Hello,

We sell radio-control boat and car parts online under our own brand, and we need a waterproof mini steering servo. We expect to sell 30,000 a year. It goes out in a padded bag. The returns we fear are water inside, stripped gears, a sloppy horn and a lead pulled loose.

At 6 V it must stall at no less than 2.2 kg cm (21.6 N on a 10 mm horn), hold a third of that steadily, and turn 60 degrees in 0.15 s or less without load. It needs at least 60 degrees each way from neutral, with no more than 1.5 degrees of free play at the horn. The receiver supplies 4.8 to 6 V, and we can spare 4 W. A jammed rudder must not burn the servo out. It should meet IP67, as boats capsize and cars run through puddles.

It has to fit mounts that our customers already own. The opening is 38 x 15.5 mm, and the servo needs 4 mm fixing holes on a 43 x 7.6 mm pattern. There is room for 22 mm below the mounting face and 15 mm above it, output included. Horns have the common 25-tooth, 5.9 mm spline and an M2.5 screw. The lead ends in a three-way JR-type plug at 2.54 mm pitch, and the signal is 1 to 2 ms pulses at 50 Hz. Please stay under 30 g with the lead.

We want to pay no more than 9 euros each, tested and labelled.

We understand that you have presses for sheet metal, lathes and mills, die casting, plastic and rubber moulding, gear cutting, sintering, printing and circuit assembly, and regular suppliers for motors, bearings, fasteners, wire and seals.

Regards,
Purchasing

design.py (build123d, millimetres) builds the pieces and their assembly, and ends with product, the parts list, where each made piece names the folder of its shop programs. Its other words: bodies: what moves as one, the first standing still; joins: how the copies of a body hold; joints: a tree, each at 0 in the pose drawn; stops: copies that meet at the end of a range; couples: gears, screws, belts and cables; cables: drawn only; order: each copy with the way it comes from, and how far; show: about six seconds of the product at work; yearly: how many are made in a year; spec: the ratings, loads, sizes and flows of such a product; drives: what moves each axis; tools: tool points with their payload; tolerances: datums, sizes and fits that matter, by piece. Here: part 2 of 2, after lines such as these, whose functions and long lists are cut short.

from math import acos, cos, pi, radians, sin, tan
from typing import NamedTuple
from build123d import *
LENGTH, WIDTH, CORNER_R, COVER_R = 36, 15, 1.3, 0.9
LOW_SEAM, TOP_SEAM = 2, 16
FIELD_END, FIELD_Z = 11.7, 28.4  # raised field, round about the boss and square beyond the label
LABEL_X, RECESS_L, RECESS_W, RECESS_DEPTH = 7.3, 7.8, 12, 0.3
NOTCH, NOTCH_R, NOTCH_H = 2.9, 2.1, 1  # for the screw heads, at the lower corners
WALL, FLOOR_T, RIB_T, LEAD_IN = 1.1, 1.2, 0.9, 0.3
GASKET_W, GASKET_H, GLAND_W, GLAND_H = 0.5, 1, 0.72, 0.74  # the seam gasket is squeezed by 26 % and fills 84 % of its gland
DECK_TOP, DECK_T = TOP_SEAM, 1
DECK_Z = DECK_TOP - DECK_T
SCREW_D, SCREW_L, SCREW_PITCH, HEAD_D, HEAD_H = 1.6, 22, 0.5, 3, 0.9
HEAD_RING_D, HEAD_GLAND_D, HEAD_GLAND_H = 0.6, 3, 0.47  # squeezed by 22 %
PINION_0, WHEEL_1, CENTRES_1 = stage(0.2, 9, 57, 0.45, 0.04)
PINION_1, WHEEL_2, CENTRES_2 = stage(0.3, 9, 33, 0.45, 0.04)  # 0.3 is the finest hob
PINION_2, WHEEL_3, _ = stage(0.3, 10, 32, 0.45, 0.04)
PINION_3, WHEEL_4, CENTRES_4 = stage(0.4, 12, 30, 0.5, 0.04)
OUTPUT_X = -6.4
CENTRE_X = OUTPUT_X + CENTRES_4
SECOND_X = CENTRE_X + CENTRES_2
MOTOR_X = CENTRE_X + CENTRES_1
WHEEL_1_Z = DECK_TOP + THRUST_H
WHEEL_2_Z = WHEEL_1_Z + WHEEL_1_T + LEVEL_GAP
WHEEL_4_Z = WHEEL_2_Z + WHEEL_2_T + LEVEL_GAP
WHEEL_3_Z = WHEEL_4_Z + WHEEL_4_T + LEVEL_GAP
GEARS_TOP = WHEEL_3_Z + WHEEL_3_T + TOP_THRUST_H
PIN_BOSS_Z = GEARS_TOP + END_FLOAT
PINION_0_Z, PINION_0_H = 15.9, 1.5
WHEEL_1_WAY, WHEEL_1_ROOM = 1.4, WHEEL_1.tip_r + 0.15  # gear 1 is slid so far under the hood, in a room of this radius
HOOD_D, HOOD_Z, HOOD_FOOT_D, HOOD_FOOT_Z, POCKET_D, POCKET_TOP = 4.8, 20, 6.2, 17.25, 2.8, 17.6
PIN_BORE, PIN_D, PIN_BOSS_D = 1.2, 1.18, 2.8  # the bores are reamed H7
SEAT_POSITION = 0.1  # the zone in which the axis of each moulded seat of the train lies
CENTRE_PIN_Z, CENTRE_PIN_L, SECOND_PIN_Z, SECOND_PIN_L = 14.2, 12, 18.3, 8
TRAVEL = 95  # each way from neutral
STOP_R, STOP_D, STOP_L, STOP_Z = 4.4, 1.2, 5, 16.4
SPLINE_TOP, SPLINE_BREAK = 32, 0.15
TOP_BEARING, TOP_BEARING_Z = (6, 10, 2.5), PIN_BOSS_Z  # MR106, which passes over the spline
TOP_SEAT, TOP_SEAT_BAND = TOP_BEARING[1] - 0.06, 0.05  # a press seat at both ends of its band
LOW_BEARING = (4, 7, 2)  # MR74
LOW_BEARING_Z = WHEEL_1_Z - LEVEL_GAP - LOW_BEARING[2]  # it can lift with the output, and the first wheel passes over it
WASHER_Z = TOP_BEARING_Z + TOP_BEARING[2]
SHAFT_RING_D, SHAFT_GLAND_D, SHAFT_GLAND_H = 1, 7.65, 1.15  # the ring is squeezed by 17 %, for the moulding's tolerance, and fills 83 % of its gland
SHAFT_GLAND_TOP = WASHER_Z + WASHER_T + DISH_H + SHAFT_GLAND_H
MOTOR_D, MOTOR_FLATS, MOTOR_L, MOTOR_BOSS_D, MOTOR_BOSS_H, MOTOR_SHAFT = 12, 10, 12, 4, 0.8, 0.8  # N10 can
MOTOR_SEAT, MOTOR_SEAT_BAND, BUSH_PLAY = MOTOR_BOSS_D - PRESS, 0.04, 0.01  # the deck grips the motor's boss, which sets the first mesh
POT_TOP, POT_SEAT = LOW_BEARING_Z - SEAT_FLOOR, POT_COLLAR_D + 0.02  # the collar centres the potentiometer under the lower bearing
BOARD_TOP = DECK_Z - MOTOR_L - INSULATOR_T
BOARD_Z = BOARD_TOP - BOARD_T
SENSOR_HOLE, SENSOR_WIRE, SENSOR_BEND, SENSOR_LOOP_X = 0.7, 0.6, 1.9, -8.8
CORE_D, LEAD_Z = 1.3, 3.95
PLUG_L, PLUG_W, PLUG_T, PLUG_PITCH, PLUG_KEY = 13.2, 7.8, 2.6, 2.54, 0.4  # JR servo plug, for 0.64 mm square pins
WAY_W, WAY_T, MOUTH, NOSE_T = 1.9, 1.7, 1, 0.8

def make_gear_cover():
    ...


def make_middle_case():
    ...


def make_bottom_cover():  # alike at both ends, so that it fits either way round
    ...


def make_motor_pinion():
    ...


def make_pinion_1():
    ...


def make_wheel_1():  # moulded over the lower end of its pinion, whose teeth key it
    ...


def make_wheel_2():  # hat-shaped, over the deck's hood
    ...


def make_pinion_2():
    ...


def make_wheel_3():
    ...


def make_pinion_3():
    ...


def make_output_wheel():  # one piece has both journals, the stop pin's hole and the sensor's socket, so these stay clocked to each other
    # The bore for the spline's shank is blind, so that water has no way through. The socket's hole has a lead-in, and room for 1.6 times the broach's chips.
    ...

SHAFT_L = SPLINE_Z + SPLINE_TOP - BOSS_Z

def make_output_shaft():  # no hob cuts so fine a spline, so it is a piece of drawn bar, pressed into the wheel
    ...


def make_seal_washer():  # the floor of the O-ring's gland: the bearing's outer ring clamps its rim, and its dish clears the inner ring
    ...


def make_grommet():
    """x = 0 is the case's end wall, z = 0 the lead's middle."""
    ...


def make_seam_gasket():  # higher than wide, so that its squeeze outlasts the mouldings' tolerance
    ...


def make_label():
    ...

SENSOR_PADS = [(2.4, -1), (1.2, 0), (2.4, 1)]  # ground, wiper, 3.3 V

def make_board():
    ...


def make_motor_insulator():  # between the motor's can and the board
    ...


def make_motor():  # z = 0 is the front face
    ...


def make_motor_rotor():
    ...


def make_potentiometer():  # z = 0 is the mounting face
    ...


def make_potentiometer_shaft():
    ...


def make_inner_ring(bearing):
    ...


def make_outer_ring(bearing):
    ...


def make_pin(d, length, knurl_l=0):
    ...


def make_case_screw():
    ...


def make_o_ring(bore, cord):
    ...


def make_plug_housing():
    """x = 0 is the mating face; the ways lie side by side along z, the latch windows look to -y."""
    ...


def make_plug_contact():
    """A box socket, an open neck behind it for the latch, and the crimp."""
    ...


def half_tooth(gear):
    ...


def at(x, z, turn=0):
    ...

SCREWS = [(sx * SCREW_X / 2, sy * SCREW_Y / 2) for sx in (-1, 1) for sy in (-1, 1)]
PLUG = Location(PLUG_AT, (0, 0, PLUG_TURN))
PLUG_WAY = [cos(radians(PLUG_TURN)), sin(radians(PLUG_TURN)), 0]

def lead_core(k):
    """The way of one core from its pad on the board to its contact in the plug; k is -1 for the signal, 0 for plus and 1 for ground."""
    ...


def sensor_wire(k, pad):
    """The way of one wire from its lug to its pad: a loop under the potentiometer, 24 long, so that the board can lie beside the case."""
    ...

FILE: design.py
if __name__ == "__main__":
    screw, head_ring, gasket, contact = make_case_screw(), make_o_ring(SCREW_D, HEAD_RING_D), make_seam_gasket(), make_plug_contact()
    assembly = Compound(children=[
        Location() * make_middle_case(),  # Middle case-1
        Location() * make_gear_cover(),  # Gear cover-1
        Location() * make_bottom_cover(),  # Bottom cover-1
        at(LABEL_X, FIELD_Z - RECESS_DEPTH) * make_label(),  # Label-1
        *[Location((x, y, NOTCH_H), (180, 0, 0)) * screw for x, y in SCREWS],  # Case screw
        *[Location((x, y, NOTCH_H + HEAD_GLAND_H / 2)) * head_ring for x, y in SCREWS],  # Screw O-ring
        *[at(0, z + GLAND_H / 2) * gasket for z in (LOW_SEAM, TOP_SEAM)],  # Seam gasket
        at(-LENGTH / 2, LEAD_Z) * make_grommet(),  # Grommet-1
        at(0, BOARD_Z) * make_board(),  # Control board-1
        at(MOTOR_X, BOARD_TOP) * make_motor_insulator(),  # Motor insulator-1
        at(MOTOR_X, DECK_Z) * make_motor(),  # Motor-1
        at(MOTOR_X, DECK_Z) * make_motor_rotor(),  # Motor rotor-1
        at(MOTOR_X, PINION_0_Z) * make_motor_pinion(),  # Motor pinion-1
        at(OUTPUT_X, POT_TOP) * make_potentiometer(),  # Potentiometer-1
        at(OUTPUT_X, POT_TOP) * make_potentiometer_shaft(),  # Potentiometer shaft-1
        at(CENTRE_X, CENTRE_PIN_Z) * make_pin(PIN_D, CENTRE_PIN_L),  # Centre pin-1
        at(SECOND_X, SECOND_PIN_Z) * make_pin(PIN_D, SECOND_PIN_L),  # Second pin-1
        at(CENTRE_X, WHEEL_1_Z) * make_wheel_1(),  # First wheel-1
        at(CENTRE_X, DECK_TOP) * make_pinion_1(),  # First pinion-1
        at(SECOND_X, WHEEL_2_Z) * make_wheel_2(),  # Second wheel-1
        Location((SECOND_X, 0, GEARS_TOP), (180, 0, half_tooth(PINION_2))) * make_pinion_2(),  # Second pinion-1
        at(CENTRE_X, WHEEL_3_Z) * make_wheel_3(),  # Third wheel-1
        at(CENTRE_X, WHEEL_4_Z, half_tooth(PINION_3)) * make_pinion_3(),  # Third pinion-1
        at(OUTPUT_X, SPLINE_TOP - SHAFT_L) * make_output_shaft(),  # Output shaft-1
        at(OUTPUT_X, LOW_BEARING_Z) * make_output_wheel(),  # Output wheel-1
        at(OUTPUT_X - STOP_R, STOP_Z) * make_pin(STOP_D, STOP_L, STOP_Z + STOP_L - WHEEL_4_Z),  # Stop pin-1
        at(OUTPUT_X, TOP_BEARING_Z) * make_inner_ring(TOP_BEARING),  # Upper bearing inner ring-1
        at(OUTPUT_X, TOP_BEARING_Z) * make_outer_ring(TOP_BEARING),  # Upper bearing outer ring-1
        at(OUTPUT_X, LOW_BEARING_Z) * make_inner_ring(LOW_BEARING),  # Lower bearing inner ring-1
        at(OUTPUT_X, LOW_BEARING_Z) * make_outer_ring(LOW_BEARING),  # Lower bearing outer ring-1
        at(OUTPUT_X, WASHER_Z) * make_seal_washer(),  # Seal washer-1
        at(OUTPUT_X, SHAFT_GLAND_TOP - SHAFT_GLAND_H / 2) * make_o_ring(TOP_BEARING[0], SHAFT_RING_D),  # Shaft O-ring-1
        PLUG * make_plug_housing(),  # Plug housing-1
        *[PLUG * Location((NOSE_T, 0, k * PLUG_PITCH)) * contact for k in (-1, 0, 1)],  # Plug contact
    ])


def hinge(name, x, **more):
    return {"name": name, "type": "hinge", "on": "case", "moves": name, "at": [x, 0, DECK_TOP], "axis": [0, 0, 1], **more}


def mesh(follower, driver, follower_gear, driver_gear, between):
    return {"follows": follower, "drive": driver, "ratio": -driver_gear.teeth / follower_gear.teeth, "between": between}


def copies(name, count):
    return [f"{name}-{n + 1}" for n in range(count)]


def put(names, way, travel):
    return {"put": names if isinstance(names, list) else [names], "from": way, "travel": travel}


def seat(x, z, d, band=0):
    """The position tolerance of a moulded seat, and the band, plus or minus, of one that must grip."""
    feature = {"at": [x, d / 2, z], "position": SEAT_POSITION}
    return {**feature, "size": [-band, band]} if band else feature


ABOVE, BELOW = [0, 0, 1], [0, 0, -1]
NYLON = {"material": "PA6-GF30", "finish": "#1d1d1f plastic"}
BRASS = {"material": "brass C360", "finish": "brass"}
BRONZE = {"material": "phosphor bronze", "finish": "bronze"}
STEEL = {"material": "alloy steel 42CrMo4", "finish": "blackened steel"}  # as sold, 30 HRC, and phosphated; it runs in grease
NITRILE = {"material": "rubber NBR", "finish": "black rubber"}
MOTOR = "brushed DC motor N10, 6 V 0.65 A stall, 16000 rpm, 2.0 mNm, varistor ring, knurled 0.8 mm shaft"
POTENTIOMETER = "servo potentiometer 10x9x4, 5 kOhm linear, 220 degrees, acetal shaft with two flats"
UPPER_BEARING = {"bought": "stainless ball bearing SMR106 6x10x2.5", "material": "stainless steel 420", "finish": "steel"}
LOWER_BEARING = {"bought": "ball bearing MR74 4x7x2", "material": "bearing steel 100Cr6", "finish": "steel"}

product = {
    "name": "Waterproof mini steering servo, 2.2 kg cm",
    "yearly": 30000,
    "pieces": {
        "Middle case": {"folder": "middle_case", **NYLON},
        "Gear cover": {"folder": "gear_cover", **NYLON},
        "Bottom cover": {"folder": "bottom_cover", **NYLON},
        "Label": {"folder": "label", "material": "PET", "finish": "#f0603c plastic"},
        "Grommet": {"folder": "grommet", **NITRILE},
        "Seam gasket": {"folder": "seam_gasket", "material": "silicone", "finish": "black rubber"},
        "Control board": {"folder": "control_board", "material": "FR4", "finish": "green plastic"},
        "Motor insulator": {"folder": "motor_insulator", "material": "PET", "finish": "white plastic"},
        "Seal washer": {"folder": "seal_washer", "material": "stainless steel 304", "finish": "steel"},
        "Motor pinion": {"folder": "motor_pinion", **BRASS},
        "First wheel": {"folder": "first_wheel", "material": "acetal (POM)", "finish": "white plastic"},
        "First pinion": {"folder": "first_pinion", **BRONZE},
        "Second wheel": {"folder": "second_wheel", **BRASS},
        "Second pinion": {"folder": "second_pinion", **STEEL},
        "Third wheel": {"folder": "third_wheel", **STEEL},
        "Third pinion": {"folder": "third_pinion", **STEEL},
        "Output shaft": {"folder": "output_shaft", **BRASS},
        "Output wheel": {"folder": "output_wheel", **BRASS},
        "Motor": {"bought": MOTOR, "material": "mild steel S235", "finish": "zinc steel", "grams": 3.6},
        "Motor rotor": {"bought": MOTOR, "material": "stainless steel 420", "finish": "steel", "grams": 1.4},
        "Potentiometer": {"bought": POTENTIOMETER, "material": "PBT-GF30", "finish": "#24406b plastic", "grams": 0.7},
        "Potentiometer shaft": {"bought": POTENTIOMETER, "material": "acetal (POM)", "finish": "black plastic", "grams": 0.03},
        "Upper bearing inner ring": {**UPPER_BEARING, "grams": 0.2},
        "Upper bearing outer ring": {**UPPER_BEARING, "grams": 0.36},
        "Lower bearing inner ring": {**LOWER_BEARING, "grams": 0.08},
        "Lower bearing outer ring": {**LOWER_BEARING, "grams": 0.15},
        "Centre pin": {"bought": "hardened and ground dowel pin 1.18x12", "material": "bearing steel 100Cr6", "finish": "steel"},
        "Second pin": {"bought": "hardened and ground dowel pin 1.18x8", "material": "bearing steel 100Cr6", "finish": "steel"},
        "Stop pin": {"bought": "hardened half-knurled pin 1.2x5", "material": "stainless steel 420", "finish": "steel"},
        "Case screw": {"bought": "thread-forming screw for plastics 1.6x22, low washer head 4.0, cross recess, black stainless", "material": "stainless steel 304", "finish": "blackened steel",
                       "threads": [{"male": True, "d": SCREW_D, "pitch": -SCREW_PITCH, "from": [0, 0, NOTCH_H - TOP_SEAM + SCREW_D], "to": [0, 0, -SCREW_L]}]},
        "Screw O-ring": {"bought": "O-ring 1.6x0.6 NBR", **NITRILE},
        "Shaft O-ring": {"bought": "O-ring 6x1 NBR", **NITRILE},
        "Plug housing": {"bought": "JR servo plug housing, 3 ways at 2.54 mm", "material": "PA6", "finish": "#2a2a2e plastic"},
        "Plug contact": {"bought": "gilded crimp socket contact for 0.64 mm square pins, 3 A", "material": "phosphor bronze", "finish": "gold"},
    },
    "bodies": {
        "case": ["Middle case-1"],
        "output": ["Output shaft-1", "Output wheel-1", "Stop pin-1", "Upper bearing inner ring-1", "Lower bearing inner ring-1", "Potentiometer shaft-1"],
        "third gear": ["Third wheel-1", "Third pinion-1"],
        "second gear": ["Second wheel-1", "Second pinion-1"],
        "first gear": ["First wheel-1", "First pinion-1"],
        "rotor": ["Motor rotor-1", "Motor pinion-1"],
    },
    "joins": [
        # the metal press fits that carry torque are knurled; gear pins and lower bearing need no join, as they are shut in between deck and cover
        ["Motor pinion-1", "Motor rotor-1", "press"],
        ["First wheel-1", "First pinion-1", "overmould"],
        ["Second pinion-1", "Second wheel-1", "press"],
        ["Third pinion-1", "Third wheel-1", "press"],
        ["Output wheel-1", "Output shaft-1", "press"],
        ["Stop pin-1", "Output wheel-1", "press"],
        ["Potentiometer shaft-1", "Output wheel-1", "press"],
        ["Upper bearing outer ring-1", "Gear cover-1", "press"],
        ["Potentiometer-1", "Middle case-1", "glue"],
        ["Potentiometer-1", "Middle case-1", "snap"],
        ["Motor-1", "Middle case-1", "glue"],
        ["Motor insulator-1", "Motor-1", "glue"],
        ["Motor-1", "Control board-1", "solder"],
        ["Label-1", "Gear cover-1", "glue"],
        *[[contact, "Plug housing-1", "snap"] for contact in copies("Plug contact", 3)],
    ],
    "joints": [
        hinge("output", OUTPUT_X, range=[-TRAVEL, TRAVEL]),
        hinge("third gear", CENTRE_X),
        hinge("second gear", SECOND_X),
        hinge("first gear", CENTRE_X),
        hinge("rotor", MOTOR_X),
    ],
    "stops": [{"joint": "output", "at": end, "between": ["Stop pin-1", "Middle case-1"]} for end in (-TRAVEL, TRAVEL)],
    "couples": [
        mesh("third gear", "output", PINION_3, WHEEL_4, ["Third pinion-1", "Output wheel-1"]),
        mesh("second gear", "third gear", PINION_2, WHEEL_3, ["Second pinion-1", "Third wheel-1"]),
        mesh("first gear", "second gear", PINION_1, WHEEL_2, ["First pinion-1", "Second wheel-1"]),
        mesh("rotor", "first gear", PINION_0, WHEEL_1, ["Motor pinion-1", "First wheel-1"]),
    ],
    # these seats set the gears' centres: their core pins are corrected after the first shots
    "tolerances": {
        "Middle case": {"features": [seat(OUTPUT_X, DECK_Z, LOW_BEARING[1]), seat(CENTRE_X, DECK_Z, PIN_D), seat(SECOND_X, (SECOND_PIN_Z + HOOD_Z) / 2, PIN_D),
                                     seat(MOTOR_X, DECK_Z + MOTOR_BOSS_H / 2, MOTOR_SEAT, MOTOR_SEAT_BAND)]},
        "Gear cover": {"features": [seat(OUTPUT_X, PIN_BOSS_Z + WALL, TOP_SEAT, TOP_SEAT_BAND), seat(CENTRE_X, PIN_BOSS_Z + WALL, PIN_D), seat(SECOND_X, PIN_BOSS_Z + WALL, PIN_D)]},
    },
    # 2.0 mNm x 186 x 64 % less 8 mNm of seal drag = 0.23 Nm at stall (0.27 in fresh grease), a third of the rating steadily; 16000 rpm / 186 = 515 degrees a second
    "drives": [{"joint": "output", "by": ["Motor-1", "Motor rotor-1"], "rated": 0.072, "peak": 0.216, "speed": 515, "brake": False}],
    "tools": [{"on": "Output shaft-1", "at": [OUTPUT_X, 0, SPLINE_TOP], "payload_kg": 2.2}],
    # One rail, 4.8 to 6 V and 0.65 A at stall, comes from the receiver by the lead's red and brown cores (26 AWG) and feeds the H-bridge Q1 to Q4 (12 A),
    # whose outputs reach the motor through its two soldered tags. The regulator U2 makes 3.3 V, 5 mA, for the controller U1 and the potentiometer,
    # whose three wires end on the board; the wiper goes to U1's converter. The orange core brings the pulse to U1.
    # There is no brake, stop button or fuse: the drive ends when the supply is cut. U1 is programmed through three pads under the board, and keeps the neutral in its flash.
    # It holds the travel to 90 degrees each way. When an error stands for 2 s without the wiper moving, it cuts the duty to a quarter: 1 W, which warms the motor by 50 K.
    "cables": [
        *[{"d": CORE_D, "finish": colour, "through": lead_core(k)} for k, colour in ((-1, "#ffa51e plastic"), (0, "#d8322e plastic"), (1, "#5e362e plastic"))],
        *[{"d": SENSOR_WIRE, "finish": colour, "through": sensor_wire(k, pad)} for k, pad, colour in zip((-1, 0, 1), SENSOR_PADS, ("black plastic", "white plastic", "red plastic"))],
    ],
    # Beforehand the lead is wetted with silicone sealant and drawn through the grommet; lead and potentiometer are soldered to the board, which is then coated.
    # Pins, thrust faces and teeth get synthetic gear grease (NLGI 2 with PTFE, 0.15 g in all) as each gear goes in; O-rings and gaskets get a film of the same.
    "order": [
        {"put": ["Middle case-1"]},
        put(["Potentiometer-1", "Potentiometer shaft-1"], BELOW, 20),  # at mid-travel, with epoxy on its seat; the board lies beside the case on its wires
        {"group": "motor", "steps": [{"put": ["Motor-1", "Motor rotor-1"]}, put("Motor pinion-1", ABOVE, 5), put("Motor insulator-1", BELOW, 4)]},
        put("@motor", BELOW, 20),
        put(["Control board-1", "Grommet-1"], BELOW, 8),  # the motor's tags are then soldered from below
        put(["Lower bearing inner ring-1", "Lower bearing outer ring-1"], ABOVE, 8),
        {"group": "first gear", "steps": [{"put": ["First pinion-1"]}, put("First wheel-1", BELOW, 3)]},  # the wheel is moulded on, not pushed on
        {"put": ["@first gear"], "path": [[-WHEEL_1_WAY, 0, 0], [0, 0, 8]]},
        put(["Centre pin-1", "Second pin-1"], ABOVE, 10),
        {"group": "second gear", "steps": [{"put": ["Second wheel-1"]}, put("Second pinion-1", ABOVE, 5)]},
        put("@second gear", ABOVE, 12),
        {"group": "output", "steps": [{"put": ["Output wheel-1"]}, put("Output shaft-1", ABOVE, 10), put("Stop pin-1", BELOW, 6)]},
        put("@output", ABOVE, 16),  # stop pin toward the lead: half a turn out, it would stand on gear 1
        {"group": "third gear", "steps": [{"put": ["Third pinion-1"]}, put("Third wheel-1", ABOVE, 5)]},
        put("@third gear", ABOVE, 14),
        put("Seam gasket-2", ABOVE, 18),
        {"group": "cover", "steps": [
            {"put": ["Gear cover-1"]},
            put("Shaft O-ring-1", BELOW, 14),
            put("Seal washer-1", BELOW, 14),
            put(["Upper bearing inner ring-1", "Upper bearing outer ring-1"], BELOW, 14)]},
        put("@cover", ABOVE, 18),  # then the output is held at neutral, and the controller stores the wiper's reading
        put("Seam gasket-1", BELOW, 4),
        put("Bottom cover-1", BELOW, 6),
        put(copies("Screw O-ring", 4), BELOW, 4),
        put(copies("Case screw", 4), BELOW, 22),  # crosswise, to about 100 N each
        put("Label-1", ABOVE, 5),
        {"group": "plug", "steps": [{"put": ["Plug housing-1"]}, put(copies("Plug contact", 3), PLUG_WAY, 14)]},
        put("@plug", ABOVE, 10),
    ],
    "show": [
        {"move": {"output": 60}, "seconds": 1},
        {"move": {"output": -60}, "seconds": 1.5},
        {"move": {"output": 90}, "seconds": 1.5},
        {"move": {"output": -90}, "seconds": 1.5},
        {"move": {"output": 0}, "seconds": 1},
    ],
    "spec": {
        "grams": 25,
        "volts": 6,
        "watts": 4,
        "ip": 67,
        "loads": [{"joint": "output", "newton_metres": 0.216}, {"on": "Output shaft-1", "newtons": 21.6, "way": [0, 1, 0], "at": [OUTPUT_X, 0, SPLINE_TOP]}],
    },
}
